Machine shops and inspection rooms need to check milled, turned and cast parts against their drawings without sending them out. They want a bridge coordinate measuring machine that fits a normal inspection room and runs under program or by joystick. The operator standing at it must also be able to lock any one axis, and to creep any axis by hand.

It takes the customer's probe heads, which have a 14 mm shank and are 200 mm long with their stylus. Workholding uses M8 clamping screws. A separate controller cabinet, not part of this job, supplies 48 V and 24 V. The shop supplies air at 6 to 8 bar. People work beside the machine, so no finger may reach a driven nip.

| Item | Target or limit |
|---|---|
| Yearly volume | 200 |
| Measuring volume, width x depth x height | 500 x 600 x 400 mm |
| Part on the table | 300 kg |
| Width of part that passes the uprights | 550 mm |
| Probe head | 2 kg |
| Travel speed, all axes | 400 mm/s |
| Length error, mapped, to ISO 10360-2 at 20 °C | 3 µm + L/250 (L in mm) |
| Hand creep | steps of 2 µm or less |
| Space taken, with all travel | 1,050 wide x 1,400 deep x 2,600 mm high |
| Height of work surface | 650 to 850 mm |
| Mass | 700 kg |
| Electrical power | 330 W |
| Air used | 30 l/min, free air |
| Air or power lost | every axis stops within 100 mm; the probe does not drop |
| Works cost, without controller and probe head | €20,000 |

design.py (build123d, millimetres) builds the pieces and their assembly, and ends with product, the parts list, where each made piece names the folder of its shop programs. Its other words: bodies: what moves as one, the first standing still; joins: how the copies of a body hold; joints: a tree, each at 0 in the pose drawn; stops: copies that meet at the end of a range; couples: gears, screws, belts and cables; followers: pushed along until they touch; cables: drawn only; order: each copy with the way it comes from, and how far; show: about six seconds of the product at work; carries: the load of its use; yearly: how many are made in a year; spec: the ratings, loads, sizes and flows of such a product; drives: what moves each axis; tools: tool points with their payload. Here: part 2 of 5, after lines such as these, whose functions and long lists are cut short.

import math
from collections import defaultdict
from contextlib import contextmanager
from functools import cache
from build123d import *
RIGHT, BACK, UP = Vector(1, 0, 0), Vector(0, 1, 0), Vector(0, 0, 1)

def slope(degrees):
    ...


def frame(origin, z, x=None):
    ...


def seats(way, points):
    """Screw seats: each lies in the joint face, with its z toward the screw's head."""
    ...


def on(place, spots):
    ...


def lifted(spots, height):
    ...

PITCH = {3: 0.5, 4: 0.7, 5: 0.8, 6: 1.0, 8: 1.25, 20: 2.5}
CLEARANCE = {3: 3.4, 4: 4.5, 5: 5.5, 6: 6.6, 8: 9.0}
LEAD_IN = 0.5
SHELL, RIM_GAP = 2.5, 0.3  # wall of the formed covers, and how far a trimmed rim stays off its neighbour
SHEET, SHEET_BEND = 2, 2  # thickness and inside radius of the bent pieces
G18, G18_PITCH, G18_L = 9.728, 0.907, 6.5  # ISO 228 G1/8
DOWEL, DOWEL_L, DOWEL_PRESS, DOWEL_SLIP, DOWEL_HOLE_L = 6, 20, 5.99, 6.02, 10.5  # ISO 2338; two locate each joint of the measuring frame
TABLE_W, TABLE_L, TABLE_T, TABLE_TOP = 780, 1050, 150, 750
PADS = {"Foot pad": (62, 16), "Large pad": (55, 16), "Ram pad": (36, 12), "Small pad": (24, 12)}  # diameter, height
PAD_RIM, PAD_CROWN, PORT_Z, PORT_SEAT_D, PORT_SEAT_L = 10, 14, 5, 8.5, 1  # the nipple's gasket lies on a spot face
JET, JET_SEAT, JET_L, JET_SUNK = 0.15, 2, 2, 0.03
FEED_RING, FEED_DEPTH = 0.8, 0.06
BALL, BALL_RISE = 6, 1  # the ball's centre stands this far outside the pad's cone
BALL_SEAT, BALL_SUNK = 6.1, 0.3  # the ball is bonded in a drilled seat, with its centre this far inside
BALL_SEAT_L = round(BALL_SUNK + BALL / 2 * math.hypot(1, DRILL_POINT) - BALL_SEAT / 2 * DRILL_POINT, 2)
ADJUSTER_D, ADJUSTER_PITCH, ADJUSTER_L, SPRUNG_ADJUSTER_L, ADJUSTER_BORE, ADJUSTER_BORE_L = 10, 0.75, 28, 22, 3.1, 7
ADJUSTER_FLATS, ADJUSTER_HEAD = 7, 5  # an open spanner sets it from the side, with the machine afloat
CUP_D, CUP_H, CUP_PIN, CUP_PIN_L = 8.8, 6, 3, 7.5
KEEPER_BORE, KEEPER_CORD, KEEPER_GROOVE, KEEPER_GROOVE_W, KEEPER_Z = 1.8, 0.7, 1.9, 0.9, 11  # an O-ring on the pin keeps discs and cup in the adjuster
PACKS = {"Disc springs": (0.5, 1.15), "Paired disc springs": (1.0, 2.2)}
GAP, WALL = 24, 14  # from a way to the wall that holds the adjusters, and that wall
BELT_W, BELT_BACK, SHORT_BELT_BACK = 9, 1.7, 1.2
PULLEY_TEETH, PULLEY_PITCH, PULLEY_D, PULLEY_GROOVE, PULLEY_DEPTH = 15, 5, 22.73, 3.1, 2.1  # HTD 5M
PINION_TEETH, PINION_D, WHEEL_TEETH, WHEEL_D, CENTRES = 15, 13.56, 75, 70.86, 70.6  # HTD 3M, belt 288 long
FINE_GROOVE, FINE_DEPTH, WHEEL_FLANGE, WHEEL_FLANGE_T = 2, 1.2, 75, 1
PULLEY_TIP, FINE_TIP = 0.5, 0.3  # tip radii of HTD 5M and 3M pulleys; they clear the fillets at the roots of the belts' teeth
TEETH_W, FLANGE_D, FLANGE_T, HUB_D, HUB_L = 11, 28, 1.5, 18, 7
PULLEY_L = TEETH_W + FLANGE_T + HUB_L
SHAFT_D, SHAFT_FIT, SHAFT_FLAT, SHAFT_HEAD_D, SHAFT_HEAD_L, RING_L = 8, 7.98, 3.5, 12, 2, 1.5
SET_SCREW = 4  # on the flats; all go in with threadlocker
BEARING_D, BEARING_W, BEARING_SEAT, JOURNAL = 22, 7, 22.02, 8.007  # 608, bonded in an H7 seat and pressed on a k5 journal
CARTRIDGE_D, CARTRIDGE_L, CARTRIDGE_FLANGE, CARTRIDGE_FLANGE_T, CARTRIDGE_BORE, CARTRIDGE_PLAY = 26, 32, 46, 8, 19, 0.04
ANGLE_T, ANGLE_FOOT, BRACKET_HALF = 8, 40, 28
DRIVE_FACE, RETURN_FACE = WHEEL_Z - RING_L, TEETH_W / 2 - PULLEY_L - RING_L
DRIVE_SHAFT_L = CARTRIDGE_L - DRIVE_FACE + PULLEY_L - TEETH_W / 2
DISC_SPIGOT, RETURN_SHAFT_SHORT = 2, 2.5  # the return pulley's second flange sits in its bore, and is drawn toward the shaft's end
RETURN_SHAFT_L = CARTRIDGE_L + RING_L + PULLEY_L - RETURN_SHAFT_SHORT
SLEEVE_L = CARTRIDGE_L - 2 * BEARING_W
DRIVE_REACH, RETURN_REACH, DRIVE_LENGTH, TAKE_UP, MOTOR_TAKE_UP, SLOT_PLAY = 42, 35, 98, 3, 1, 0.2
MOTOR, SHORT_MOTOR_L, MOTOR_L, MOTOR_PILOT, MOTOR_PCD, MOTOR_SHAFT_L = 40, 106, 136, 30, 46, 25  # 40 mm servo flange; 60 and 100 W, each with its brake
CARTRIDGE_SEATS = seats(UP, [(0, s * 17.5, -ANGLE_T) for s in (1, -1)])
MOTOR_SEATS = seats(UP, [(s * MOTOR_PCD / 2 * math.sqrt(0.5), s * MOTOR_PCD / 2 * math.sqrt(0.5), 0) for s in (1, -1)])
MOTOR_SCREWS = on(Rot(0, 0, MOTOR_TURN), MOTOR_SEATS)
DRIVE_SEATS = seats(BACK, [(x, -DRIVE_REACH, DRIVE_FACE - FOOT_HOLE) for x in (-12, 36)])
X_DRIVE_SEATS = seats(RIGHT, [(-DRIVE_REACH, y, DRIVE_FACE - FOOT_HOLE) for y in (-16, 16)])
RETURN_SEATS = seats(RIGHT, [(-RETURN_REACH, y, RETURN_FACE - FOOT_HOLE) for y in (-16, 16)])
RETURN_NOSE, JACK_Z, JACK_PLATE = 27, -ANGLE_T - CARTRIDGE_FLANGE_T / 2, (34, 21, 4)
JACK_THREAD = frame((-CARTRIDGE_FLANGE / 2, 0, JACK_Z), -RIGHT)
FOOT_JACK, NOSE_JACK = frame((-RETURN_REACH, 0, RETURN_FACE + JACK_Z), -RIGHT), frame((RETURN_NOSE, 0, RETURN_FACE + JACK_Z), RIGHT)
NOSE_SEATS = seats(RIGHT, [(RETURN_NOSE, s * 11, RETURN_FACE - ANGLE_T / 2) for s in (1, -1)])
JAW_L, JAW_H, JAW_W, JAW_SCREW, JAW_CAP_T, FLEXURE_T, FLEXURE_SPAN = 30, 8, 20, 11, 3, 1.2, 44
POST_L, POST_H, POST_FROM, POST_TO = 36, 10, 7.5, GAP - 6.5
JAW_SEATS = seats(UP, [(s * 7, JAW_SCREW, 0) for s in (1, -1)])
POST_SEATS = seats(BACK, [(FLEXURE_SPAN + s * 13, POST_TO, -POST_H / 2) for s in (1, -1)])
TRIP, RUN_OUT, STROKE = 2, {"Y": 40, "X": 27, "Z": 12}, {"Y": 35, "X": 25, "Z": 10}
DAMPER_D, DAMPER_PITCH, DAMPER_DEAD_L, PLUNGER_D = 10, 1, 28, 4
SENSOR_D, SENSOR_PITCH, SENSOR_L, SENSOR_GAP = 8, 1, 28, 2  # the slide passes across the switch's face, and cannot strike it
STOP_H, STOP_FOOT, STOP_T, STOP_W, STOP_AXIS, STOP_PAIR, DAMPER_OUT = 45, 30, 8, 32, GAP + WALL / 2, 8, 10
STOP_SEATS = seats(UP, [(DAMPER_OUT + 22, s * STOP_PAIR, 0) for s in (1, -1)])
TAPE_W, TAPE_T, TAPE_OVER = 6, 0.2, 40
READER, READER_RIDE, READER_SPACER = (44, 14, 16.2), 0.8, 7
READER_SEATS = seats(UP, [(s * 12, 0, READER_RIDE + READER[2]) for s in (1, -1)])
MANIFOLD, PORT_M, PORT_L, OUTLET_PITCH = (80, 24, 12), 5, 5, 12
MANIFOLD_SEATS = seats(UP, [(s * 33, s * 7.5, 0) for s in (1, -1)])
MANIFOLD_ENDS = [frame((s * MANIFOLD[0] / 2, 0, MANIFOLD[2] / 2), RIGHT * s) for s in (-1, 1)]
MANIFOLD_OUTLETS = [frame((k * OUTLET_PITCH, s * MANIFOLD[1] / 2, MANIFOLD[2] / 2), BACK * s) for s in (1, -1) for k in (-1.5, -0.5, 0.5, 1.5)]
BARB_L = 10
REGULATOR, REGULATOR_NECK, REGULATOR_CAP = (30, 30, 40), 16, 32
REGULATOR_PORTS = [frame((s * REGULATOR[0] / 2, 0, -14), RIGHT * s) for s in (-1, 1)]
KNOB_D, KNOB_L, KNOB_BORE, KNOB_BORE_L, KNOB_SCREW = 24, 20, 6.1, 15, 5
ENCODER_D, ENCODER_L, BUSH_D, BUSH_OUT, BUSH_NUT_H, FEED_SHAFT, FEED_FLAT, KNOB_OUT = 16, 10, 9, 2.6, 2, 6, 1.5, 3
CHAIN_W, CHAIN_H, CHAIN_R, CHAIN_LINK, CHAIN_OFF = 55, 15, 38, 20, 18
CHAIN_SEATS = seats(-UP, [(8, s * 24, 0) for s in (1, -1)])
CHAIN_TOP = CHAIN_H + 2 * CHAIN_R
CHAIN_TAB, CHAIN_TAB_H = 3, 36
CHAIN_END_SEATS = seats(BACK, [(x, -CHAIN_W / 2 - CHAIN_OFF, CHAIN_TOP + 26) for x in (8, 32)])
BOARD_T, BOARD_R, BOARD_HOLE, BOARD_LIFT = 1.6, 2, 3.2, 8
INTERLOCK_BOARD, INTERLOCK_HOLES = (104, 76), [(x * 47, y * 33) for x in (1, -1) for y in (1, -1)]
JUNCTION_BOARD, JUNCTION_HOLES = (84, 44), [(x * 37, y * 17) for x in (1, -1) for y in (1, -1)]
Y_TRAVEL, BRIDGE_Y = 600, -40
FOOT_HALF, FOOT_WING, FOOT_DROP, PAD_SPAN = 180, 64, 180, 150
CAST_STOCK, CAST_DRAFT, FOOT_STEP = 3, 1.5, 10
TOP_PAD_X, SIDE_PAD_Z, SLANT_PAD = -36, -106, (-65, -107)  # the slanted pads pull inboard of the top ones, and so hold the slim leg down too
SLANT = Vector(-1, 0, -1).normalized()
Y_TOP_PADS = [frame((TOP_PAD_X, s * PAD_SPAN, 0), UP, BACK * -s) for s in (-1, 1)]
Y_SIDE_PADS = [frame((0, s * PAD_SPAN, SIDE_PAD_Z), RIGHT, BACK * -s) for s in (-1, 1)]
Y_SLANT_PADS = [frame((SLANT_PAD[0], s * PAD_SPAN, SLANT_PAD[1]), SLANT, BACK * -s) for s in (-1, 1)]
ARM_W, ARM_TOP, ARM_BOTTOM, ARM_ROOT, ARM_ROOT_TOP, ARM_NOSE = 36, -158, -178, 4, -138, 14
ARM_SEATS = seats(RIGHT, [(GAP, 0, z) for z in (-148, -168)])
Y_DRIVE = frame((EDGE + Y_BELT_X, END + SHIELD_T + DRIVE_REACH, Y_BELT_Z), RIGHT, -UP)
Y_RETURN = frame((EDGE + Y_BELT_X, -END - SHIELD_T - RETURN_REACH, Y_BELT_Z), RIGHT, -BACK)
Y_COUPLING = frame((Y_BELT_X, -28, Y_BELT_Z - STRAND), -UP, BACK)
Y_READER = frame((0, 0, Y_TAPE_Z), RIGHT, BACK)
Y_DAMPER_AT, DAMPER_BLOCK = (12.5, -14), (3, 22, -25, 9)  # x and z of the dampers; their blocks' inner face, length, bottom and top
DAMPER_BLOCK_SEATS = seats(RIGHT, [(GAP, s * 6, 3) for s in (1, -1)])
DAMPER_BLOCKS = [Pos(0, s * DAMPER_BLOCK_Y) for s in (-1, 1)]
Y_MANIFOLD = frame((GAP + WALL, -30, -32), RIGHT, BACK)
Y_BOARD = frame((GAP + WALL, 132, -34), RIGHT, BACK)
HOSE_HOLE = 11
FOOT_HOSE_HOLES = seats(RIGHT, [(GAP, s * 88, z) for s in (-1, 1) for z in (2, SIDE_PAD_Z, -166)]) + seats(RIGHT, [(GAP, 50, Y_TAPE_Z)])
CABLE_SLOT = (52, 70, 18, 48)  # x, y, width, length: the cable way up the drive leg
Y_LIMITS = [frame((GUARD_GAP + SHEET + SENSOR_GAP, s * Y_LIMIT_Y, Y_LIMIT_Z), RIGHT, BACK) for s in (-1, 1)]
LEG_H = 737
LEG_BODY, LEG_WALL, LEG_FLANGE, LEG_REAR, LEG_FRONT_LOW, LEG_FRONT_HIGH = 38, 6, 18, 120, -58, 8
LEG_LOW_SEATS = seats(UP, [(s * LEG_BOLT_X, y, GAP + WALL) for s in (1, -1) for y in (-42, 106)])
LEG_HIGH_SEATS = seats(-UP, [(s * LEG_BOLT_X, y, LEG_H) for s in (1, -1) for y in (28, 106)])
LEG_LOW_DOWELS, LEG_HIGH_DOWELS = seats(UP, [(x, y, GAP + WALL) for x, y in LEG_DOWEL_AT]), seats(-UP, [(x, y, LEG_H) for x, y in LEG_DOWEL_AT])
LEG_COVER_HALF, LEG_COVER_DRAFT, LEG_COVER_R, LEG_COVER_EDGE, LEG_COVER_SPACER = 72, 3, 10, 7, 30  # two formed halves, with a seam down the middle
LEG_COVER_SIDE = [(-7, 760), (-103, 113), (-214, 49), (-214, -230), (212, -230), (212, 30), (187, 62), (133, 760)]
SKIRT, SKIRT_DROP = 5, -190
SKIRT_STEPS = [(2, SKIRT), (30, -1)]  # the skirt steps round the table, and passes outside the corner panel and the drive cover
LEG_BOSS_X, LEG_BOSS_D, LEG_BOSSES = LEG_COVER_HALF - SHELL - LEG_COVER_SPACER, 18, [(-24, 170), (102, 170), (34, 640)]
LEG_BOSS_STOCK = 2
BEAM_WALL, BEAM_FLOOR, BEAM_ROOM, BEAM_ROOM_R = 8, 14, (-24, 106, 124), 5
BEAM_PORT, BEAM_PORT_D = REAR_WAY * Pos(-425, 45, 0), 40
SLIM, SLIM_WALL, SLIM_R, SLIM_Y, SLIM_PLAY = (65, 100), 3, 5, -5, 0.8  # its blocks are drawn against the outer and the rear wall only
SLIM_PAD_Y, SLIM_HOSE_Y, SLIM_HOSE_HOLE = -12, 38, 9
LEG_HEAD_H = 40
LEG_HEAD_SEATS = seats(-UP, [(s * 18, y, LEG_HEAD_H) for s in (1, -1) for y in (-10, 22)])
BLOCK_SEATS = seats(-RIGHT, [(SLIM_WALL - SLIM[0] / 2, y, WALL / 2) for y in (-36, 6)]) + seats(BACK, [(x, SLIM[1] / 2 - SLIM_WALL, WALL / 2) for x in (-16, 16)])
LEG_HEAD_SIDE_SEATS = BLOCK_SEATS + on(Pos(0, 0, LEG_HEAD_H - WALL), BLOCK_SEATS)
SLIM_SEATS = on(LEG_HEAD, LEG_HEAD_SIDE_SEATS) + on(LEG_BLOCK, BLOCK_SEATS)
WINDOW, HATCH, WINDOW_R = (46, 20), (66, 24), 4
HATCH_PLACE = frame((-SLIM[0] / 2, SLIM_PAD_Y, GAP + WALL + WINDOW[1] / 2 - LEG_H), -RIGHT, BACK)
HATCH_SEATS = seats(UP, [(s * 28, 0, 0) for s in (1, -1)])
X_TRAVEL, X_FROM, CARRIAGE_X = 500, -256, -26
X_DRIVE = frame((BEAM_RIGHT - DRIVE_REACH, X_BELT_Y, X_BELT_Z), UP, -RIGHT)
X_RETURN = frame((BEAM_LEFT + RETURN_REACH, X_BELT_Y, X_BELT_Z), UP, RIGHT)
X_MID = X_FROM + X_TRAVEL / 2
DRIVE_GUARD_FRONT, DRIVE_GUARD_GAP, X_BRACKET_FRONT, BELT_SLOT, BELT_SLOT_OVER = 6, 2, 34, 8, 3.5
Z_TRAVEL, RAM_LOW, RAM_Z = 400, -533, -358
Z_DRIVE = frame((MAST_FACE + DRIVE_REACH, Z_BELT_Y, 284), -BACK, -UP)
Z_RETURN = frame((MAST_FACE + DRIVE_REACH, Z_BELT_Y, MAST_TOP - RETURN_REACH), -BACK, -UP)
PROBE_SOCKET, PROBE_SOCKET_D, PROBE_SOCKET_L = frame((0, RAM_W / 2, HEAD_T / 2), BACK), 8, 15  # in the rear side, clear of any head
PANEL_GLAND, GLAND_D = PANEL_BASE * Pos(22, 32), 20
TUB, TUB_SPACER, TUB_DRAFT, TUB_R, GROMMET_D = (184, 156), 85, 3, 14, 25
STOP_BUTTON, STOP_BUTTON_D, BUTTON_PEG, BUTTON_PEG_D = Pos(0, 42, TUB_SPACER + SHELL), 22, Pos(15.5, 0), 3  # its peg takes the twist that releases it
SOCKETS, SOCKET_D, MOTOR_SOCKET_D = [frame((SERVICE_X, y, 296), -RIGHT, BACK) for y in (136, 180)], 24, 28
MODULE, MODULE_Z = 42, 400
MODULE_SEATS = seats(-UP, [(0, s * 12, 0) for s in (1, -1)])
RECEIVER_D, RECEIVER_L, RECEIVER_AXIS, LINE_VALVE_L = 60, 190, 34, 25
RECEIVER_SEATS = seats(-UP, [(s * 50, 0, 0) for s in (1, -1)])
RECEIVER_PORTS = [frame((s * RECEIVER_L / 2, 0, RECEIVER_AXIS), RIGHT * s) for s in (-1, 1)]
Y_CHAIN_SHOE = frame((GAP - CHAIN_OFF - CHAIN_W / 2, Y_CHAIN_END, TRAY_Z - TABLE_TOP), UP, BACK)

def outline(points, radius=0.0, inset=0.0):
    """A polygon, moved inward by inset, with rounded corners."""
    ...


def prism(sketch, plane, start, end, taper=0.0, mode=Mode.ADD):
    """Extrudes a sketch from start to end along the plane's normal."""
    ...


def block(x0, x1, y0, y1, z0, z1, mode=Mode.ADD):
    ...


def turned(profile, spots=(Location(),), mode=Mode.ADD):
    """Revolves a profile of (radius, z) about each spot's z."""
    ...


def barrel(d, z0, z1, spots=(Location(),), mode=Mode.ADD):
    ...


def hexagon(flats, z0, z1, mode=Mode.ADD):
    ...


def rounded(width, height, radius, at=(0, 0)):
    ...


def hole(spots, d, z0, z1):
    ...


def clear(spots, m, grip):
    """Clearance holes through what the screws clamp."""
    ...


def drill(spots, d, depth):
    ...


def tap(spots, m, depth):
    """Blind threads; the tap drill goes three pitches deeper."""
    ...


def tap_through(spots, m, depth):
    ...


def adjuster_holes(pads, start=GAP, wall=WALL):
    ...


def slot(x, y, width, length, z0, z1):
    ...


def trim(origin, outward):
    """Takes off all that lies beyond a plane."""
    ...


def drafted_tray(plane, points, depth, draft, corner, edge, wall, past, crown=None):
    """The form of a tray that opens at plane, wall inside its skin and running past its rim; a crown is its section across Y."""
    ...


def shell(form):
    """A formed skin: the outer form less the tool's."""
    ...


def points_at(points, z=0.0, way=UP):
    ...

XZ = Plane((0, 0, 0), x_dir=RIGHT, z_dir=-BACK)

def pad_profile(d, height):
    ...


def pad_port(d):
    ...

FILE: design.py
def air_pad(d, height):
    with BuildPart() as part:
        turned(pad_profile(d, height))
        hole([pad_port(d)], PORT_SEAT_D, 0, PORT_SEAT_L)
        drill([pad_port(d)], PORT_M - PITCH[PORT_M], d / 2)
        tap_through([pad_port(d)], PORT_M, PORT_L)
        hole([Location()], JET_SEAT, 0, PORT_Z)
        ring_r, vee = FEED_RING * d / 2, [(-FEED_DEPTH, 0), (FEED_DEPTH, 0), (0, FEED_DEPTH)]
        turned([(ring_r + r, z) for r, z in vee], mode=Mode.SUBTRACT)
        for plane in (XZ, Plane.YZ):
            prism(outline(vee), plane, -ring_r, ring_r, mode=Mode.SUBTRACT)
    return part.part


@cache
def make_jet():
    return ring(JET, JET_SEAT - 0.05, JET_L)


@cache
def make_foot_pad():
    return air_pad(*PADS["Foot pad"])


@cache
def make_large_pad():
    return air_pad(*PADS["Large pad"])


@cache
def make_ram_pad():
    return air_pad(*PADS["Ram pad"])


@cache
def make_small_pad():
    return air_pad(*PADS["Small pad"])


def adjuster_profile(length):
    r, head = ADJUSTER_D / 2, ADJUSTER_FLATS / math.sqrt(3) + 0.1
    return [(0, 0), (r - 0.6, 0), (r, 0.6), (r, length - 0.6), (r - 0.6, length), (head, length), (head, length + ADJUSTER_HEAD), (0, length + ADJUSTER_HEAD)]


def adjuster_stud(length, bore, depth):
    with BuildPart() as part:
        turned(adjuster_profile(length)[:5] + [(0, length)])
        hexagon(ADJUSTER_FLATS, length, length + ADJUSTER_HEAD)
        drill([Rot(180, 0, 0)], bore, depth)
    return part.part


@cache
def make_adjuster():
    """With its ball bonded in, it is a ball-ended stud."""
    return adjuster_stud(ADJUSTER_L, BALL_SEAT, BALL_SEAT_L)


@cache
def make_sprung_adjuster():
    """Its bore guides the ball cup, and its face bears on the disc springs."""
    return adjuster_stud(SPRUNG_ADJUSTER_L, ADJUSTER_BORE, ADJUSTER_BORE_L)


CUP_END = CUP_H + CUP_PIN_L
CUP = [(0, 0), (CUP_D / 2, 0), (CUP_D / 2, CUP_H), (CUP_PIN / 2, CUP_H), (CUP_PIN / 2, CUP_END - 0.3), (CUP_PIN / 2 - 0.3, CUP_END), (0, CUP_END)]


@cache
def make_ball_cup():
    with BuildPart() as part:
        turned(CUP)
        drill([Rot(180, 0, 0)], BALL_SEAT, BALL_SEAT_L)
        turned([(d / 2, KEEPER_Z + s * KEEPER_GROOVE_W / 2) for d, s in ((KEEPER_GROOVE, -1), (CUP_D, -1), (CUP_D, 1), (KEEPER_GROOVE, 1))], mode=Mode.SUBTRACT)
    return part.part


@cache
def make_keeper_ring():
    with BuildPart() as part:
        Torus((KEEPER_BORE + KEEPER_CORD) / 2, KEEPER_CORD / 2)
    return part.part


def disc_springs(t, height):
    """Two layers in series; they are drawn as one solid."""
    inner, outer, mid = 1.6, 4, height / 2
    with BuildPart() as part:
        turned([(outer, 0), (outer, t), (inner + 1, mid), (outer, height - t), (outer, height), (inner, mid + t), (inner, mid - t)])
    return part.part


@cache
def make_disc_springs():
    return disc_springs(*PACKS["Disc springs"])


@cache
def make_paired_disc_springs():
    return disc_springs(*PACKS["Paired disc springs"])


@cache
def make_ball():
    with BuildPart() as part:
        Sphere(BALL / 2)
    return part.part


# ================================================================ Belt drives
def grooves(count, outside, width, depth, tip, z0, z1):
    """Round-bottomed belt grooves, between teeth with rounded tips."""
    with BuildSketch(mode=Mode.PRIVATE) as teeth:
        Circle(outside / 2)
        with PolarLocations(outside / 2 - depth + width / 2, count):
            Circle(width / 2, mode=Mode.SUBTRACT)
        fillet(teeth.vertices(), tip)
    with BuildSketch(mode=Mode.PRIVATE) as sketch:
        Circle(outside / 2 + depth)
        add(teeth.sketch, mode=Mode.SUBTRACT)
    prism(sketch.sketch, Plane.XY, z0, z1, mode=Mode.SUBTRACT)


def set_screw_seat(radius, z):
    return frame((radius, 0, z), RIGHT)


def bore_with_set_screw(length, hub, z):
    turned([(0, 0), (SHAFT_D / 2 + 0.3, 0), (SHAFT_D / 2, 0.3), (SHAFT_D / 2, length - 0.3), (SHAFT_D / 2 + 0.3, length), (0, length)], mode=Mode.SUBTRACT)
    tap_through([set_screw_seat(hub / 2, z)], SET_SCREW, hub / 2)


PULLEY = [(0, 0), (HUB_D / 2 - LEAD_IN, 0), (HUB_D / 2, LEAD_IN), (HUB_D / 2, HUB_L), (FLANGE_D / 2, HUB_L), (FLANGE_D / 2, HUB_L + FLANGE_T), (PULLEY_D / 2, HUB_L + FLANGE_T), (PULLEY_D / 2, PULLEY_L), (0, PULLEY_L)]


@cache
def make_end_pulley():
    """Its second flange is the reduction wheel's on a drive shaft, and a pulley flange on a return shaft."""
    with BuildPart() as part:
        turned(PULLEY)
        grooves(PULLEY_TEETH, PULLEY_D, PULLEY_GROOVE, PULLEY_DEPTH, PULLEY_TIP, HUB_L + FLANGE_T, PULLEY_L)
        bore_with_set_screw(PULLEY_L, HUB_D, HUB_L / 2)
    return part.part


FLANGE_SINK_D = 6.8  # for ISO 10642 M3
PULLEY_FLANGE = [(0, -DISC_SPIGOT), (SHAFT_D / 2 - 0.4, -DISC_SPIGOT), (SHAFT_D / 2 - 0.05, 0.35 - DISC_SPIGOT), (SHAFT_D / 2 - 0.05, 0), (FLANGE_D / 2, 0), (FLANGE_D / 2, FLANGE_T), (0, FLANGE_T)]


@cache
def make_pulley_flange():
    with BuildPart() as part:
        turned(PULLEY_FLANGE)
        hole([Location()], CLEARANCE[3], -DISC_SPIGOT, FLANGE_T)
        turned([(0, FLANGE_T), (FLANGE_SINK_D / 2, FLANGE_T), (0, FLANGE_T - FLANGE_SINK_D / 2)], mode=Mode.SUBTRACT)
    return part.part


WHEEL_L = HUB_L + TEETH_W + WHEEL_FLANGE_T
WHEEL = [(0, 0), (HUB_D / 2 - LEAD_IN, 0), (HUB_D / 2, LEAD_IN), (HUB_D / 2, HUB_L), (WHEEL_D / 2, HUB_L), (WHEEL_D / 2, HUB_L + TEETH_W), (WHEEL_FLANGE / 2, HUB_L + TEETH_W), (WHEEL_FLANGE / 2, WHEEL_L), (0, WHEEL_L)]
PINION = WHEEL[:4] + [(PINION_D / 2, HUB_L), (PINION_D / 2, HUB_L + TEETH_W), (0, HUB_L + TEETH_W)]


@cache
def make_reduction_wheel():
    """Its flange guides one edge of the belt, and the pinion's hub the other."""
    with BuildPart() as part:
        turned(WHEEL)
        grooves(WHEEL_TEETH, WHEEL_D, FINE_GROOVE, FINE_DEPTH, FINE_TIP, HUB_L, HUB_L + TEETH_W)
        bore_with_set_screw(WHEEL_L, HUB_D, HUB_L / 2)
    return part.part


@cache
def make_motor_pinion():
    with BuildPart() as part:
        turned(PINION)
        grooves(PINION_TEETH, PINION_D, FINE_GROOVE, FINE_DEPTH, FINE_TIP, HUB_L, HUB_L + TEETH_W)
        bore_with_set_screw(HUB_L + TEETH_W, HUB_D, HUB_L / 2)
    return part.part


def belt(d0, d1, centres, back):
    """A belt's back round two pulleys; its teeth are left out."""
    def loop(grow):
        r0, r1 = d0 / 2 + grow, d1 / 2 + grow
        sin = (r0 - r1) / centres
        cos = math.sqrt(1 - sin * sin)
        with BuildSketch(mode=Mode.PRIVATE) as sketch:
            with BuildLine():
                first = ThreePointArc((r0 * sin, r0 * cos), (-r0, 0), (r0 * sin, -r0 * cos))
                second = ThreePointArc((centres + r1 * sin, -r1 * cos), (centres + r1, 0), (centres + r1 * sin, r1 * cos))
                Line(first @ 1, second @ 0)
                Line(second @ 1, first @ 0)
            make_face()
        return sketch.sketch

    with BuildPart() as part:
        prism(loop(back), Plane.XY, -BELT_W / 2, BELT_W / 2)
        prism(loop(0), Plane.XY, -BELT_W / 2, BELT_W / 2, mode=Mode.SUBTRACT)
    return part.part


def span(drive, idler):
    return (drive.position - idler.position).length


@cache
def make_reduction_belt():
    return belt(WHEEL_D, PINION_D, CENTRES, SHORT_BELT_BACK)


@cache
def make_y_belt():
    return belt(PULLEY_D, PULLEY_D, span(Y_DRIVE, Y_RETURN), BELT_BACK)


@cache
def make_x_belt():
    return belt(PULLEY_D, PULLEY_D, span(X_DRIVE, X_RETURN), BELT_BACK)


@cache
def make_z_belt():
    return belt(PULLEY_D, PULLEY_D, span(Z_DRIVE, Z_RETURN), BELT_BACK)


def shaft_profile(length, journal=JOURNAL):
    head, fit = SHAFT_HEAD_D / 2, SHAFT_FIT / 2
    return [(0, -SHAFT_HEAD_L), (head, -SHAFT_HEAD_L), (head, 0), (journal / 2, 0), (journal / 2, CARTRIDGE_L), (fit, CARTRIDGE_L + 1), (fit, length - LEAD_IN), (fit - LEAD_IN, length), (0, length)]


SHAFT_FLAT_FROM, SHAFT_THREAD = CARTRIDGE_L + 2, 8


def shaft(length):
    turned(shaft_profile(length))
    block(SHAFT_FLAT, SHAFT_D, -SHAFT_D, SHAFT_D, SHAFT_FLAT_FROM, length, Mode.SUBTRACT)


@cache
def make_drive_shaft():
    with BuildPart() as part:
        shaft(DRIVE_SHAFT_L)
    return part.part


@cache
def make_return_shaft():
    with BuildPart() as part:
        shaft(RETURN_SHAFT_L)
        tap([Pos(0, 0, RETURN_SHAFT_L)], 3, SHAFT_THREAD)
    return part.part


RING_BORE = 8.1


@cache
def make_spacer_ring():
    return ring(RING_BORE, SHAFT_HEAD_D, RING_L)


@cache
def make_spacer_sleeve():
    """Between the inner rings: the second bearing is pressed home against it, and no force goes through the balls."""
    return ring(RING_BORE, SHAFT_HEAD_D, SLEEVE_L)


CARTRIDGE_R = (CARTRIDGE_D - CARTRIDGE_PLAY) / 2
CARTRIDGE = [(CARTRIDGE_R - LEAD_IN, -CARTRIDGE_L), (CARTRIDGE_R, LEAD_IN - CARTRIDGE_L), (CARTRIDGE_R, -ANGLE_T - CARTRIDGE_FLANGE_T), (CARTRIDGE_FLANGE / 2, -ANGLE_T - CARTRIDGE_FLANGE_T),
             (CARTRIDGE_FLANGE / 2, -ANGLE_T), (CARTRIDGE_R, -ANGLE_T), (CARTRIDGE_R, -LEAD_IN), (CARTRIDGE_R - LEAD_IN, 0)]
CARTRIDGE_SEAT = [(BEARING_SEAT / 2 + 0.3, 0), (BEARING_SEAT / 2, -0.3), (BEARING_SEAT / 2, -BEARING_W), (CARTRIDGE_BORE / 2, -BEARING_W)]


@cache
def make_bearing_cartridge():
    with BuildPart() as part:
        turned(CARTRIDGE + CARTRIDGE_SEAT + [(r, -CARTRIDGE_L - z) for r, z in reversed(CARTRIDGE_SEAT)])  # seats for two 608 bearings
        tap_through(CARTRIDGE_SEATS, 4, CARTRIDGE_FLANGE_T)
        tap_through([JACK_THREAD], 4, (CARTRIDGE_FLANGE - CARTRIDGE_BORE) / 2 + 1)
    return part.part


def ring(bore, outside, width):
    with BuildPart() as part:
        barrel(outside, 0, width)
        hole([Location()], bore, 0, width)
    return part.part


@cache
def make_bearing_outer():
    return ring(13, BEARING_D, BEARING_W)


@cache
def make_bearing_inner():
    return ring(SHAFT_D, 12.5, BEARING_W)


def pilot_bore(d, at, face):
    """A bore through a bracket's leg, with a lead-in on the side that the pilot comes from."""
    turned([(0, 0), (d / 2, 0), (d / 2, LEAD_IN - ANGLE_T), (d / 2 + LEAD_IN, -ANGLE_T), (0, -ANGLE_T)], [Pos(at, 0, face)], Mode.SUBTRACT)


def take_up_slots(x, pilot, screws, take_up, face):
    """A unit slides along x in these, to tension its belt."""
    for spot, width in [(Location(), pilot + SLOT_PLAY)] + [(spot, CLEARANCE[4]) for spot in screws]:
        slot(x + spot.position.X, spot.position.Y, width + 2 * take_up, width, face - ANGLE_T, face)


def drive_seats():
    pilot_bore(CARTRIDGE_D, 0, DRIVE_FACE)
    clear(on(Pos(0, 0, DRIVE_FACE), CARTRIDGE_SEATS), 4, ANGLE_T)
    take_up_slots(CENTRES, MOTOR_PILOT, MOTOR_SCREWS, MOTOR_TAKE_UP, DRIVE_FACE)


@cache
def make_drive_bracket():
    with BuildPart() as part:
        block(-BRACKET_HALF + 2, DRIVE_LENGTH - 2, -DRIVE_REACH, BRACKET_HALF, DRIVE_FACE - ANGLE_T, DRIVE_FACE)
        block(-BRACKET_HALF + 2, DRIVE_LENGTH - 2, -DRIVE_REACH, ANGLE_T - DRIVE_REACH, DRIVE_FACE - ANGLE_FOOT, DRIVE_FACE)
        drive_seats()
        clear(DRIVE_SEATS, 6, ANGLE_T)
    return part.part


@cache
def make_x_drive_bracket():
    with BuildPart() as part:
        block(-DRIVE_REACH, DRIVE_LENGTH, -BRACKET_HALF, X_BRACKET_FRONT, DRIVE_FACE - ANGLE_T, DRIVE_FACE)
        block(-DRIVE_REACH, ANGLE_T - DRIVE_REACH, -BRACKET_HALF, X_BRACKET_FRONT, DRIVE_FACE - ANGLE_FOOT, DRIVE_FACE)
        drive_seats()
        clear(X_DRIVE_SEATS, 6, ANGLE_T)
    return part.part


@cache
def make_return_bracket():
    with BuildPart() as part:
        block(-RETURN_REACH, RETURN_NOSE, -BRACKET_HALF, BRACKET_HALF, RETURN_FACE - ANGLE_T, RETURN_FACE)
        block(-RETURN_REACH, ANGLE_T - RETURN_REACH, -BRACKET_HALF, BRACKET_HALF, RETURN_FACE - ANGLE_FOOT, RETURN_FACE)
        take_up_slots(0, CARTRIDGE_D, CARTRIDGE_SEATS, TAKE_UP, RETURN_FACE)
        clear(RETURN_SEATS, 6, ANGLE_T)
        hole([FOOT_JACK], CLEARANCE[4], -ANGLE_T, 0)
        tap(NOSE_SEATS, 4, 10)
    return part.part


@cache
def make_jack_plate():
    width, height, thickness = JACK_PLATE
    with BuildPart() as part:
        prism(rounded(width, height, 2, (0, RETURN_FACE + (JACK_Z - ANGLE_T / 2) / 2)), Plane.YZ, RETURN_NOSE, RETURN_NOSE + thickness)
        clear(NOSE_SEATS + [NOSE_JACK], 4, thickness)
    return part.part


def motor_case(length):
    with BuildPart() as part:
        prism(rounded(MOTOR, MOTOR, 3), Plane.XY, -length, 0)
        turned([(0, 0), (MOTOR_PILOT / 2 - 0.01, 0), (MOTOR_PILOT / 2 - 0.01, 2), (MOTOR_PILOT / 2 - LEAD_IN, 2.5), (0, 2.5)])
        block(MOTOR / 2, MOTOR / 2 + 6, -8, 8, 4 - length, 24 - length)  # socket for power, encoder and brake
        hole([Location()], SHAFT_D + 0.1, -8, 2.5)
        hole([Location()], 20.2, -60.1, -7.9)
        tap_through(MOTOR_SEATS, 4, 10)
    return part.part


@cache
def make_servo_case():
    return motor_case(SHORT_MOTOR_L)


@cache
def make_brake_servo_case():
    return motor_case(MOTOR_L)


@cache
def make_servo_rotor():
    with BuildPart() as part:
        turned([(0, -60), (10, -60), (10, -8), (SHAFT_FIT / 2, -8), (SHAFT_FIT / 2, MOTOR_SHAFT_L - LEAD_IN), (SHAFT_FIT / 2 - LEAD_IN, MOTOR_SHAFT_L), (0, MOTOR_SHAFT_L)])
        block(SHAFT_FLAT, SHAFT_D, -SHAFT_D, SHAFT_D, 5, MOTOR_SHAFT_L, Mode.SUBTRACT)
    return part.part


JAW_EDGE = JAW_W - BELT_W / 2


@cache
def make_belt_jaw():
    with BuildPart() as part:
        block(-JAW_L / 2, JAW_L / 2, -BELT_W / 2, JAW_EDGE, -JAW_H, 0)
        block(-JAW_L / 2, JAW_L / 2, -BELT_W / 2, BELT_W / 2 + LEAD_IN, -BELT_BACK, 0, Mode.SUBTRACT)
        for k in range(-2, 3):  # grooves for the belt's teeth
            slot(k * PULLEY_PITCH, -BELT_W / 2, PULLEY_GROOVE, 2 * (BELT_W + LEAD_IN), -BELT_BACK - PULLEY_DEPTH, 0)
        tap_through(JAW_SEATS, 3, JAW_H)
    return part.part


@cache
def make_clamp_plate():
    with BuildPart() as part:
        prism(rounded(JAW_L, JAW_W, 1.5, (0, JAW_EDGE - JAW_W / 2)), Plane.XY, 0, JAW_CAP_T)
        clear(JAW_SEATS, 3, JAW_CAP_T)
    return part.part


@cache
def make_flexure():
    """Its waist pushes the peak force without buckling, and gives across the belt."""
    with BuildPart() as part:
        prism(rounded(FLEXURE_SPAN + JAW_L, JAW_W, 1.5, (FLEXURE_SPAN / 2, JAW_EDGE - JAW_W / 2)), Plane.XY, 0, FLEXURE_T)
        slot(FLEXURE_SPAN / 2, JAW_EDGE, FLEXURE_SPAN - JAW_L, 2 * (JAW_EDGE - BELT_W / 2), 0, FLEXURE_T)
        clear(JAW_SEATS + on(Pos(FLEXURE_SPAN, 0), JAW_SEATS), 3, FLEXURE_T)
    return part.part


@cache
def make_belt_post():
    with BuildPart() as part:
        block(FLEXURE_SPAN - POST_L / 2, FLEXURE_SPAN + POST_L / 2, POST_FROM, POST_TO, -POST_H, 0)
        tap_through(on(Pos(FLEXURE_SPAN, 0), JAW_SEATS), 3, POST_H)
        tap_through(POST_SEATS, 4, POST_TO - POST_FROM)
    return part.part


KNOB = [(0, 0), (KNOB_D / 2 - 1, 0), (KNOB_D / 2, 1), (KNOB_D / 2, KNOB_L - 1.5), (KNOB_D / 2 - 1.5, KNOB_L), (0, KNOB_L)]


@cache
def make_knob():
    with BuildPart() as part:
        turned(KNOB)
        drill([Rot(180, 0, 0)], KNOB_BORE, KNOB_BORE_L)
        tap_through([set_screw_seat(KNOB_D / 2, KNOB_SCREW)], SET_SCREW, KNOB_D / 2)
    return part.part


@cache
def make_feed_encoder():
    """Each click of its knob asks the controller for one micrometre of the axis."""
    with BuildPart() as part:
        barrel(ENCODER_D, -SHELL - ENCODER_L, -SHELL)
        barrel(BUSH_D, -SHELL, BUSH_OUT)
        hole([Location()], FEED_SHAFT + 0.06, -SHELL - 4, BUSH_OUT)
        hole([Location()], 10.1, -SHELL - 6.05, -SHELL - 3.95)
    return part.part


@cache
def make_feed_spindle():
    end = KNOB_OUT + KNOB_BORE_L - 1
    with BuildPart() as part:
        barrel(FEED_SHAFT, -SHELL - 4, end)
        barrel(10, -SHELL - 6, -SHELL - 4)
        block(FEED_FLAT, FEED_SHAFT, -FEED_SHAFT, FEED_SHAFT, KNOB_OUT + 1, end, Mode.SUBTRACT)
    return part.part


# ================================================================ Stops, scales and air
DAMPER_SEAT = frame((DAMPER_OUT, 0, STOP_AXIS), -RIGHT)


@cache
def make_stop_bracket():
    with BuildPart() as part:
        block(DAMPER_OUT, DAMPER_OUT + STOP_T, -STOP_W / 2, STOP_W / 2, 0, STOP_H)
        block(DAMPER_OUT, DAMPER_OUT + STOP_FOOT, -STOP_W / 2, STOP_W / 2, 0, STOP_T)
        clear(STOP_SEATS, 4, STOP_T)
        tap_through([DAMPER_SEAT], DAMPER_D, STOP_T)
    return part.part


DAMPER_BLOCK_THREAD = frame((Y_DAMPER_AT[0], DAMPER_BLOCK[1] / 2, Y_DAMPER_AT[1]), BACK)


@cache
def make_damper_block():
    inner, length, bottom, top = DAMPER_BLOCK
    with BuildPart() as part:
        block(inner, GAP, -length / 2, length / 2, bottom, top)
        tap_through([DAMPER_BLOCK_THREAD], DAMPER_D, length)
        tap(DAMPER_BLOCK_SEATS, 4, 12)
    return part.part


PLUNGER_GUIDE, PLUNGER_HEAD = 4, (6, 4)


@cache
def make_damper(axis):
    """Its front lies at z = 0; oil, orifices and return spring are left out."""
    with BuildPart() as part:
        barrel(DAMPER_D, -STROKE[axis] - DAMPER_DEAD_L, 0)
        hole([Location()], PLUNGER_D + 0.06, -PLUNGER_GUIDE, 0)
        hole([Location()], PLUNGER_HEAD[0] + 0.06, -PLUNGER_GUIDE - PLUNGER_HEAD[1] - STROKE[axis], -PLUNGER_GUIDE)
    return part.part


@cache
def make_plunger(axis):
    with BuildPart() as part:
        barrel(PLUNGER_D, -PLUNGER_GUIDE, STROKE[axis])
        barrel(PLUNGER_HEAD[0], -PLUNGER_GUIDE - PLUNGER_HEAD[1], -PLUNGER_GUIDE)
    return part.part


@cache
def make_limit_switch():
    with BuildPart() as part:
        barrel(SENSOR_D, 0, SENSOR_L)
    return part.part


Y_STROKE, X_STROKE, Z_STROKE = (travel + 2 * RUN_OUT[axis] for axis, travel in zip("YXZ", (Y_TRAVEL, X_TRAVEL, Z_TRAVEL)))  # from hard stop to hard stop


def tape(travel):
    with BuildPart() as part:
        block(-(travel + TAPE_OVER) / 2, (travel + TAPE_OVER) / 2, -TAPE_W / 2, TAPE_W / 2, 0, TAPE_T)
    return part.part


@cache
def make_y_scale():
    return tape(Y_STROKE)


@cache
def make_x_scale():
    return tape(X_STROKE)


@cache
def make_z_scale():
    return tape(Z_STROKE)


@cache
def make_reader():
    with BuildPart() as part:
        prism(rounded(*READER[:2], 2), Plane.XY, READER_RIDE, READER_RIDE + READER[2])
        tap_through(READER_SEATS, 3, 7)
    return part.part


@cache
def make_reader_spacer():
    with BuildPart() as part:
        block(-READER[0] / 2, READER[0] / 2, -READER[1] / 2, READER[1] / 2, GAP - READER_SPACER, GAP)
        clear(READER_SEATS, 3, READER_SPACER)
    return part.part


@cache
def make_manifold():
    length, width, height = MANIFOLD
    core = PORT_M - PITCH[PORT_M]
    with BuildPart() as part:
        block(-length / 2, length / 2, -width / 2, width / 2, 0, height)
        hole(MANIFOLD_ENDS[:1], core, -length, 0)
        hole(MANIFOLD_OUTLETS[:4], core, -width, 0)
        tap_through(MANIFOLD_ENDS + MANIFOLD_OUTLETS, PORT_M, PORT_L)
        clear(MANIFOLD_SEATS, 4, height)
    return part.part


def barb(tube_bore, stud=PORT_M, stud_l=3.5, flats=7):
    with BuildPart() as part:
        barrel(stud, -stud_l, 0)
        hexagon(flats, 0, 3)
        turned([(0, 3), (tube_bore / 2, 3), (tube_bore / 2, 7), (tube_bore / 2 + 0.4, 7), (tube_bore / 2, BARB_L), (0, BARB_L)])
        hole([Location()], tube_bore - 1, -stud_l, BARB_L)
    return part.part


@cache
def make_small_barb():
    return barb(2.5)


@cache
def make_large_barb():
    return barb(4)


@cache
def make_air_outlet():
    return barb(4, G18, G18_L, 13)


@cache
def make_port_plug():
    with BuildPart() as part:
        barrel(PORT_M, -3.5, 0)
        hexagon(7, 0, 3)
    return part.part


@cache
def make_balance_regulator():
    with BuildPart() as part:
        prism(rounded(*REGULATOR[:2], 3), Plane.XY, -REGULATOR[2], 0)
        barrel(REGULATOR_NECK, 0, 14)
        barrel(12, 14, REGULATOR_CAP)  # the cap locks its setting
        tap_through(REGULATOR_PORTS, PORT_M, PORT_L)
        hole(REGULATOR_PORTS[:1], 3, -REGULATOR[0], 0)
    return part.part


PANEL_NUT_H = 4


def panel_nut(m, flats, height=PANEL_NUT_H):
    with BuildPart() as part:
        hexagon(flats, 0, height)
        hole([Location()], m, 0, height)
    return part.part


@cache
def make_regulator_nut():
    return panel_nut(REGULATOR_NECK, 20)


@cache
def make_gland_nut():
    return panel_nut(GLAND_D, 24)


@cache
def make_socket_nut():
    return panel_nut(SOCKET_D, 28)


@cache
def make_motor_socket_nut():
    return panel_nut(MOTOR_SOCKET_D, 32)


@cache
def make_encoder_nut():
    return panel_nut(BUSH_D, 11, BUSH_NUT_H)


@cache
def make_button_nut():
    return panel_nut(STOP_BUTTON_D, 27)


CHECK_VALVE_L = 24
PILOT_PORT = frame((9, 0, 13), RIGHT)
CHECK_VALVE_PORTS = [Pos(0, 0, CHECK_VALVE_L), PILOT_PORT]


@cache
def make_check_valve():
    """The bearings' air holds it open; when that fails, it shuts the cylinder."""
    with BuildPart() as part:
        barrel(PORT_M, -3.5, 0)
        barrel(11, 0, CHECK_VALVE_L)
        barrel(8, -6, 0, [PILOT_PORT])
        tap_through(CHECK_VALVE_PORTS, PORT_M, PORT_L)
        hole([Location()], 2.5, -3.5, CHECK_VALVE_L)
    return part.part

@cache
def make_line_valve():
    with BuildPart() as part:
        barrel(G18, -G18_L, 0)
        hexagon(14, 0, LINE_VALVE_L)
        hole([Location()], G18, LINE_VALVE_L - G18_L - 2, LINE_VALVE_L)
        hole([Location()], 5, -G18_L, LINE_VALVE_L)
    return part.part


@cache
def make_air_receiver():
    r, half, wall = RECEIVER_D / 2, RECEIVER_L / 2, 1.5
    axis = frame((0, 0, RECEIVER_AXIS), RIGHT)
    with BuildPart() as part:
        turned([(0, -half), (9, -half), (9, 4 - half), (r, 14 - half), (r, half - 14), (9, half - 4), (9, half), (0, half)], [axis])
        for seat in RECEIVER_SEATS:
            block(seat.position.X - 8, seat.position.X + 8, -12, 12, 0, RECEIVER_AXIS - r + 6)
        turned([(0, 10 - half), (r - 12, 10 - half), (r - wall, 15 - half), (r - wall, half - 15), (r - 12, half - 10), (0, half - 10)], [axis], Mode.SUBTRACT)
        hole(RECEIVER_PORTS, G18, -10, 0)
        tap_through(RECEIVER_SEATS, 4, 4.8)
    return part.part


MODULE_PORT = frame((MODULE / 2, 0, MODULE / 2), RIGHT)


def air_module():
    """The body that the modules of the air unit share: the air goes through along x, and y points down."""
    prism(rounded(MODULE, MODULE, 4), Plane.XY, 0, MODULE)
    hole([MODULE_PORT], G18, -MODULE, 0)
    tap_through(MODULE_SEATS, 4, 8)


MODULE_DOWN = frame((0, MODULE / 2, MODULE / 2), BACK)


@cache
def make_air_filter():
    with BuildPart() as part:
        air_module()
        turned([(0, 0), (18, 0), (18, 62), (12, 74), (5, 76), (5, 90), (0, 90)], [MODULE_DOWN])  # bowl and automatic drain
    return part.part


@cache
def make_main_regulator():
    with BuildPart() as part:
        air_module()
        turned([(0, 0), (16, 0), (14, 22), (15, 22), (15, 48), (0, 48)], [MODULE_DOWN])
        turned([(0, 0), (5, 0), (5, 5), (20, 5), (20, 22), (0, 22)], [Pos(0, 0, MODULE)])  # gauge
    return part.part


@cache
def make_solenoid_valve():
    with BuildPart() as part:
        air_module()
        block(-12, 12, MODULE / 2, MODULE / 2 + 45, 6, 36)
    return part.part


@cache
def make_pressure_switch():
    with BuildPart() as part:
        air_module()
        barrel(26, 0, 40, [MODULE_DOWN])
    return part.part


@cache
def make_air_inlet():
    with BuildPart() as part:
        barrel(G18, -G18_L, 0)
        hexagon(14, 0, 20)
        hole([Location()], 6, -G18_L, 20)
        hole([Location()], 8, 4, 20)  # 8 mm supply tube
    return part.part


# ================================================================ Cable fittings and boards
def cable_chain(travel, offset):
    """The chain as it lies when its moving end stands offset toward the loop from its fixed end."""
    lower = (travel / 2 + 2 * CHAIN_LINK + offset) / 2
    mid = CHAIN_H / 2

    def band(thickness):
        with BuildSketch(mode=Mode.PRIVATE) as sketch:
            with BuildLine():
                Line((0, mid), (lower, mid))
                CenterArc((lower, mid + CHAIN_R), CHAIN_R, -90, 180)
                Line((lower, mid + 2 * CHAIN_R), (offset, mid + 2 * CHAIN_R))
            trace(line_width=thickness)
        return sketch.sketch

    with BuildPart() as part:
        prism(band(CHAIN_H), XZ, -CHAIN_W / 2, CHAIN_W / 2)
        prism(band(CHAIN_H - 4), XZ, 7 - CHAIN_W / 2, CHAIN_W / 2 - 7, mode=Mode.SUBTRACT)
        for start, z in ((0, 0), (offset, 2 * CHAIN_R)):  # openings between the cross bars
            for k in range(int((lower - start) // CHAIN_LINK)):
                block(start + k * CHAIN_LINK + 7, start + (k + 1) * CHAIN_LINK, 7 - CHAIN_W / 2, CHAIN_W / 2 - 7, z, z + CHAIN_H, Mode.SUBTRACT)
        tap_through(CHAIN_SEATS, 4, 10)
    return part.part


Y_CHAIN_OFFSET, X_CHAIN_OFFSET = BRIDGE_Y, X_MID - CARRIAGE_X


@cache
def make_y_chain():
    return cable_chain(Y_STROKE, Y_CHAIN_OFFSET)


@cache
def make_x_chain():
    return cable_chain(X_STROKE, X_CHAIN_OFFSET)


@cache
def make_chain_end():
    near = -CHAIN_W / 2 - CHAIN_OFF
    with BuildPart() as part:
        block(0, 40, near, CHAIN_W / 2, CHAIN_TOP + LEAD_IN, CHAIN_TOP + LEAD_IN + CHAIN_TAB)
        block(0, 40, near, near + CHAIN_TAB, CHAIN_TOP + LEAD_IN, CHAIN_TOP + CHAIN_TAB_H)
        clear(CHAIN_END_SEATS, 4, CHAIN_TAB)
    return part.part


def board(size, holes):
    with BuildPart() as part:
        prism(rounded(*size, BOARD_R), Plane.XY, 0, BOARD_T)
        hole(points_at(holes), BOARD_HOLE, 0, BOARD_T)
    return part.part


@cache
def make_interlock_board():
    return board(INTERLOCK_BOARD, INTERLOCK_HOLES)


@cache
def make_junction_board():
    return board(JUNCTION_BOARD, JUNCTION_HOLES)


@cache
def make_toggle_switch():
    with BuildPart() as part:
        block(-5, 5, -0.4, 0.4, -18, -13)
        block(-6.5, 6.5, -4, 4, -13, -SHELL)
        turned([(0, -SHELL), (3, -SHELL), (3, 5), (1.5, 5), (2.5, 17), (1.5, 19), (0, 19)])
    return part.part


@cache
def make_switch_nut():
    with BuildPart() as part:
        turned([(3, 0), (7.5, 0), (7.5, 3), (5, 5), (3, 5)])
    return part.part


@cache
def make_conduit_gland():
    with BuildPart() as part:
        barrel(GLAND_D, -9, 0)
        hexagon(24, 0, 5)
        barrel(21, 5, 18)
        hole([Location()], 16.2, -9, 18)
    return part.part


def circular_socket(d):
    with BuildPart() as part:
        barrel(d, -16, 0)
        barrel(d + 6, 0, 3)
        barrel(d + 2, 3, 18)
        hole([Location()], d - 3, 5, 18)
        block(-1.5, 1.5, d / 2 - 3.5, d / 2 - 1, 5, 18)  # key
    return part.part


@cache
def make_base_socket():
    return circular_socket(SOCKET_D)


@cache
def make_motor_socket():
    return circular_socket(MOTOR_SOCKET_D)


@cache
def make_probe_socket():
    with BuildPart() as part:
        barrel(PROBE_SOCKET_D - 0.1, -PROBE_SOCKET_L, 0)
        hole([Location()], 5.5, -7, 0)
    return part.part


STOP_BUTTON_L = 34


@cache
def make_stop_button():
    """Mushroom head and body are drawn as one."""
    r = STOP_BUTTON_D / 2
    with BuildPart() as part:
        turned([(0, -STOP_BUTTON_L), (r - 1, -STOP_BUTTON_L), (r - 1, -12), (r, -12), (r, 0), (18, 0), (18, 8), (9, 8), (9, 16), (20, 18), (20, 24), (12, 28), (0, 29)])
        barrel(BUTTON_PEG_D, -2, 0, [BUTTON_PEG])
    return part.part


@cache
def make_grommet():
    r = GROMMET_D / 2
    with BuildPart() as part:
        turned([(r - 2, 2), (r + 3, 2), (r + 3, 0), (r, 0), (r, -SHELL), (r + 0.6, -SHELL), (r - 0.6, -SHELL - 2), (r - 2, -SHELL - 2)])
    return part.part


@cache
def make_beam_bushing():
    r = BEAM_PORT_D / 2 - 0.05
    with BuildPart() as part:
        turned([(r - 2, 2), (r + 3, 2), (r + 3, 0), (r, 0), (r, LEAD_IN - BEAM_WALL), (r - LEAD_IN, -BEAM_WALL), (r - 2, -BEAM_WALL)])
    return part.part


# ================================================================ Bridge
def draft_ends(half, parting):
    """Drafts both ends of a casting that is parted across x."""
    for y in (1, -1):
        for x in (1, -1):
            trim((parting, y * half, 0), (x * slope(CAST_DRAFT), y, 0))


FOOT_PARTING = GAP + WALL / 2


def y_foot_casting():
    lean, top, mid = slope(CAST_DRAFT), GAP + WALL + CAST_STOCK + 1, FOOT_PARTING
    inner, outer = GAP - CAST_STOCK, GAP + WALL + CAST_STOCK
    section = [(mid, top), (-FOOT_WING, top - (mid + FOOT_WING) * lean), (-FOOT_WING, GAP), (inner, GAP - (inner + FOOT_WING) * lean), (inner, (mid - inner) * lean - FOOT_DROP), (mid, -FOOT_DROP),
               (outer, (outer - mid) * lean - FOOT_DROP), (outer, GAP - 2), (FOOT_WING, GAP - 2 + (FOOT_WING - outer) * lean), (FOOT_WING, top - (FOOT_WING - mid) * lean)]
    with BuildPart() as part:
        prism(outline(section), XZ, -FOOT_HALF, FOOT_HALF)
        fillet([e for e in part.edges().filter_by(Axis.Y) if 0 < e.center().Z < GAP and inner - 1 < e.center().X < outer + 1], 4)
        draft_ends(FOOT_HALF, mid)
    return part.part


FOOT_M4 = on(Y_MANIFOLD, MANIFOLD_SEATS)
DAMPER_BLOCK_SCREWS = [spot for place in DAMPER_BLOCKS for spot in on(place, DAMPER_BLOCK_SEATS)]


@cache
def make_y_foot():
    with BuildPart() as part:
        add(y_foot_casting())
        trim((0, 0, GAP + WALL), UP)
        block(0, GAP, -FOOT_HALF, FOOT_HALF, -FOOT_DROP, FOOT_STEP, Mode.SUBTRACT)
        block(GAP + WALL, FOOT_WING, -FOOT_HALF, FOOT_HALF, -FOOT_DROP, FOOT_STEP, Mode.SUBTRACT)
        slot(*CABLE_SLOT, FOOT_STEP, GAP + WALL)
        adjuster_holes(Y_TOP_PADS + Y_SIDE_PADS)
        tap_through(LEG_LOW_SEATS, 8, WALL + 4)
        clear([Pos(0, s * PAD_SPAN) * spot for s in (1, -1) for spot in ARM_SEATS], 8, WALL)
        hole(LEG_LOW_DOWELS, DOWEL_SLIP, -WALL - 4, 0)
        hole(Y_LIMITS, SENSOR_D, 0, SENSOR_L)
        clear(on(Y_COUPLING, POST_SEATS) + DAMPER_BLOCK_SCREWS, 4, WALL)
        clear(lifted(on(Y_READER, READER_SEATS), READER_SPACER), 3, WALL)
        tap_through(FOOT_M4 + on(Y_CHAIN_SHOE, CHAIN_END_SEATS), 4, WALL)
        tap_through(on(Y_BOARD, points_at(JUNCTION_HOLES)), 3, WALL)
        hole(FOOT_HOSE_HOLES, HOSE_HOLE, 0, WALL)
    return part.part


@cache
def make_preload_arm():
    """Reaches under the table's lip to the slanted way."""
    def corner(out, along):
        point = Vector(SLANT_PAD[0], 0, SLANT_PAD[1]) + SLANT * out + Vector(SLANT.X, 0, -SLANT.Z) * along
        return point.X, point.Z

    (x0, z0), (x1, z1) = corner(GAP, ARM_NOSE), corner(GAP + WALL, ARM_NOSE)
    side = [(GAP, ARM_BOTTOM), (GAP, ARM_ROOT_TOP), (ARM_ROOT, ARM_ROOT_TOP), (ARM_ROOT, ARM_TOP), (x0 + z0 - ARM_TOP, ARM_TOP), (x0, z0), (x1, z1), (x1 + z1 - ARM_BOTTOM, ARM_BOTTOM)]
    with BuildPart() as part:
        prism(outline(side), XZ, -ARM_W / 2, ARM_W / 2)
        fillet([e for e in part.edges().filter_by(Axis.Y) if abs(e.center().Z - ARM_TOP) < 0.1], 6.5)
        adjuster_holes([Pos(0, PAD_SPAN) * Y_SLANT_PADS[0]])
        tap_through(ARM_SEATS[:1], 8, GAP - ARM_ROOT + 3)
        tap(ARM_SEATS[1:], 8, 19)
    return part.part


def leg_side(inset=0.0, past=0.0):
    low, high = GAP + WALL, LEG_H
    lean = (LEG_FRONT_HIGH - LEG_FRONT_LOW) / (high - low)
    return outline([(LEG_FRONT_LOW + inset - past * lean, low - past), (LEG_REAR - inset, low - past), (LEG_REAR - inset, high + past), (LEG_FRONT_HIGH + inset + past * lean, high + past)])


def leg_core(past):
    """The hollow of the drive leg, running out of both ends."""
    with BuildPart(mode=Mode.PRIVATE) as core:
        for side in (1, -1):
            prism(leg_side(LEG_WALL + 0.5, past), Plane.YZ, 0, side * (LEG_BODY - LEG_WALL), taper=CAST_DRAFT)
        fillet([e for e in core.edges() if abs(e.center().X) > LEG_BODY - LEG_WALL - 0.1 and e.length > LEG_H / 2], 6)
    return core.part


def leg_blank():
    """The drive leg as cast, without its hollow."""
    low, high = GAP + WALL, LEG_H
    with BuildPart(mode=Mode.PRIVATE) as part:
        for side in (1, -1):
            prism(leg_side(), Plane.YZ, 0, side * LEG_BODY, taper=CAST_DRAFT)
        fillet([e for e in part.edges() if abs(e.center().X) > LEG_BODY - 0.1 and e.length > LEG_H / 2], 8)
        for front, z0 in ((LEG_FRONT_LOW - 3, low), (LEG_FRONT_HIGH - 6, high - LEG_FLANGE)):
            flange = rounded(LEG_REAR + 3 - front, LEG_FLANGE + 2 * CAST_STOCK, 5, ((LEG_REAR + 3 + front) / 2, z0 + LEG_FLANGE / 2))
            for side in (1, -1):
                prism(flange, Plane.YZ, 0, side * FOOT_WING, taper=CAST_DRAFT)
        for side in (1, -1):
            turned([(0, -3), (LEG_BOSS_D / 2 + 0.5, -3), (LEG_BOSS_D / 2, LEG_BOSS_STOCK), (0, LEG_BOSS_STOCK)], leg_bosses(side))
    return part.part


def leg_bosses(side):
    return seats(RIGHT * side, [(side * LEG_BOSS_X, y, z) for y, z in LEG_BOSSES])


LEG_FACED = LEG_BODY + 3


@cache
def make_drive_leg():
    low, high = GAP + WALL, LEG_H
    with BuildPart() as part:
        add(leg_blank())
        add(leg_core(20), mode=Mode.SUBTRACT)
        trim((0, 0, low), -UP)
        trim((0, 0, high), UP)
        for side in (1, -1):
            for z in (low + LEG_FLANGE, high - LEG_FLANGE - 10):  # faces for the screw heads
                block(side * LEG_FACED, side * FOOT_WING, -200, 200, z, z + 10, Mode.SUBTRACT)
            hole(leg_bosses(side), LEG_BOSS_D + 4, 0, 3)
            tap_through(leg_bosses(side), 4, LEG_WALL + 3)
        for z in (low, high - LEG_FLANGE):  # open notches: the cables are laid in from the side
            block(CABLE_SLOT[0] - CABLE_SLOT[2] / 2, FOOT_WING, CABLE_SLOT[1] - CABLE_SLOT[3] / 2, CABLE_SLOT[1] + CABLE_SLOT[3] / 2, z, z + LEG_FLANGE, Mode.SUBTRACT)
        clear(LEG_LOW_SEATS + LEG_HIGH_SEATS, 8, LEG_FLANGE)
        hole(LEG_LOW_DOWELS + LEG_HIGH_DOWELS, DOWEL_PRESS, 0, LEG_FLANGE)
    return part.part


def leg_cover_form(wall=0.0, past=0.0):
    return drafted_tray(Plane.YZ, LEG_COVER_SIDE, LEG_COVER_HALF, LEG_COVER_DRAFT, LEG_COVER_R, LEG_COVER_EDGE, wall, past)


def leg_cover(bottom):
    shell(leg_cover_form)
    trim((0, 0, LEG_H - 1), UP)
    trim((0, 0, bottom), -UP)
    clear(lifted(leg_bosses(1), LEG_COVER_SPACER), 4, SHELL)


@cache
def make_outer_leg_cover():
    with BuildPart() as part:
        leg_cover(SKIRT_DROP)
        for x, z in SKIRT_STEPS:
            block(0, x, -TABLE_L, TABLE_L, SKIRT_DROP, z, Mode.SUBTRACT)
    return part.part


@cache
def make_inner_leg_cover():
    with BuildPart() as part:
        leg_cover(SKIRT)
        mirror(about=Plane.YZ, mode=Mode.REPLACE)
    return part.part


SINK_D = 9  # for ISO 10642 M4


@cache
def make_slim_leg():
    with BuildPart() as part:
        prism(rounded(*SLIM, SLIM_R), Plane.XY, SKIRT - LEG_H, 0)
        prism(rounded(SLIM[0] - 2 * SLIM_WALL, SLIM[1] - 2 * SLIM_WALL, SLIM_R - SLIM_WALL), Plane.XY, SKIRT - LEG_H, 0, mode=Mode.SUBTRACT)
        clear(SLIM_SEATS, 4, SLIM_WALL)
        turned([(0, 0), (SINK_D / 2, 0), (0, -SINK_D / 2)], lifted(SLIM_SEATS, SLIM_WALL), Mode.SUBTRACT)
        prism(rounded(*WINDOW, WINDOW_R), Plane(HATCH_PLACE), -SLIM_WALL, 0, mode=Mode.SUBTRACT)
        tap_through(on(HATCH_PLACE, HATCH_SEATS), 4, SLIM_WALL)
    return part.part


@cache
def make_leg_hatch():
    with BuildPart() as part:
        prism(rounded(*HATCH, WINDOW_R), Plane.XY, 0, SHEET)
        clear(HATCH_SEATS, 4, SHEET)
    return part.part


def leg_plug(height, side_seats):
    size = [outside - 2 * SLIM_WALL - SLIM_PLAY for outside in SLIM]
    prism(rounded(*size, 3, (-SLIM_PLAY / 2, SLIM_PLAY / 2)), Plane.XY, 0, height)
    hole([Pos(0, SLIM_HOSE_Y)], SLIM_HOSE_HOLE, 0, height)
    tap(side_seats, 4, 11)


@cache
def make_leg_block():
    """Holds the pad's adjuster."""
    with BuildPart() as part:
        leg_plug(WALL, BLOCK_SEATS)
        hole([Pos(0, SLIM_PAD_Y)], ADJUSTER_D, 0, WALL)
    return part.part


@cache
def make_leg_head():
    """Screwed to the beam; two rows of screws hold the tube square on it."""
    with BuildPart() as part:
        leg_plug(LEG_HEAD_H, LEG_HEAD_SIDE_SEATS)
        clear(LEG_HEAD_SEATS, 6, LEG_HEAD_H)
    return part.part


def way_y(way, out, z):
    """Where the line that runs along a sloping way, at the distance out from it, passes height z."""
    plane = Plane(way).offset(out)
    return plane.origin.Y + (z - plane.origin.Z) * plane.y_dir.Y / plane.y_dir.Z


def way_z(way, out, y):
    plane = Plane(way).offset(out)
    return plane.origin.Z + (y - plane.origin.Y) * plane.y_dir.Z / plane.y_dir.Y
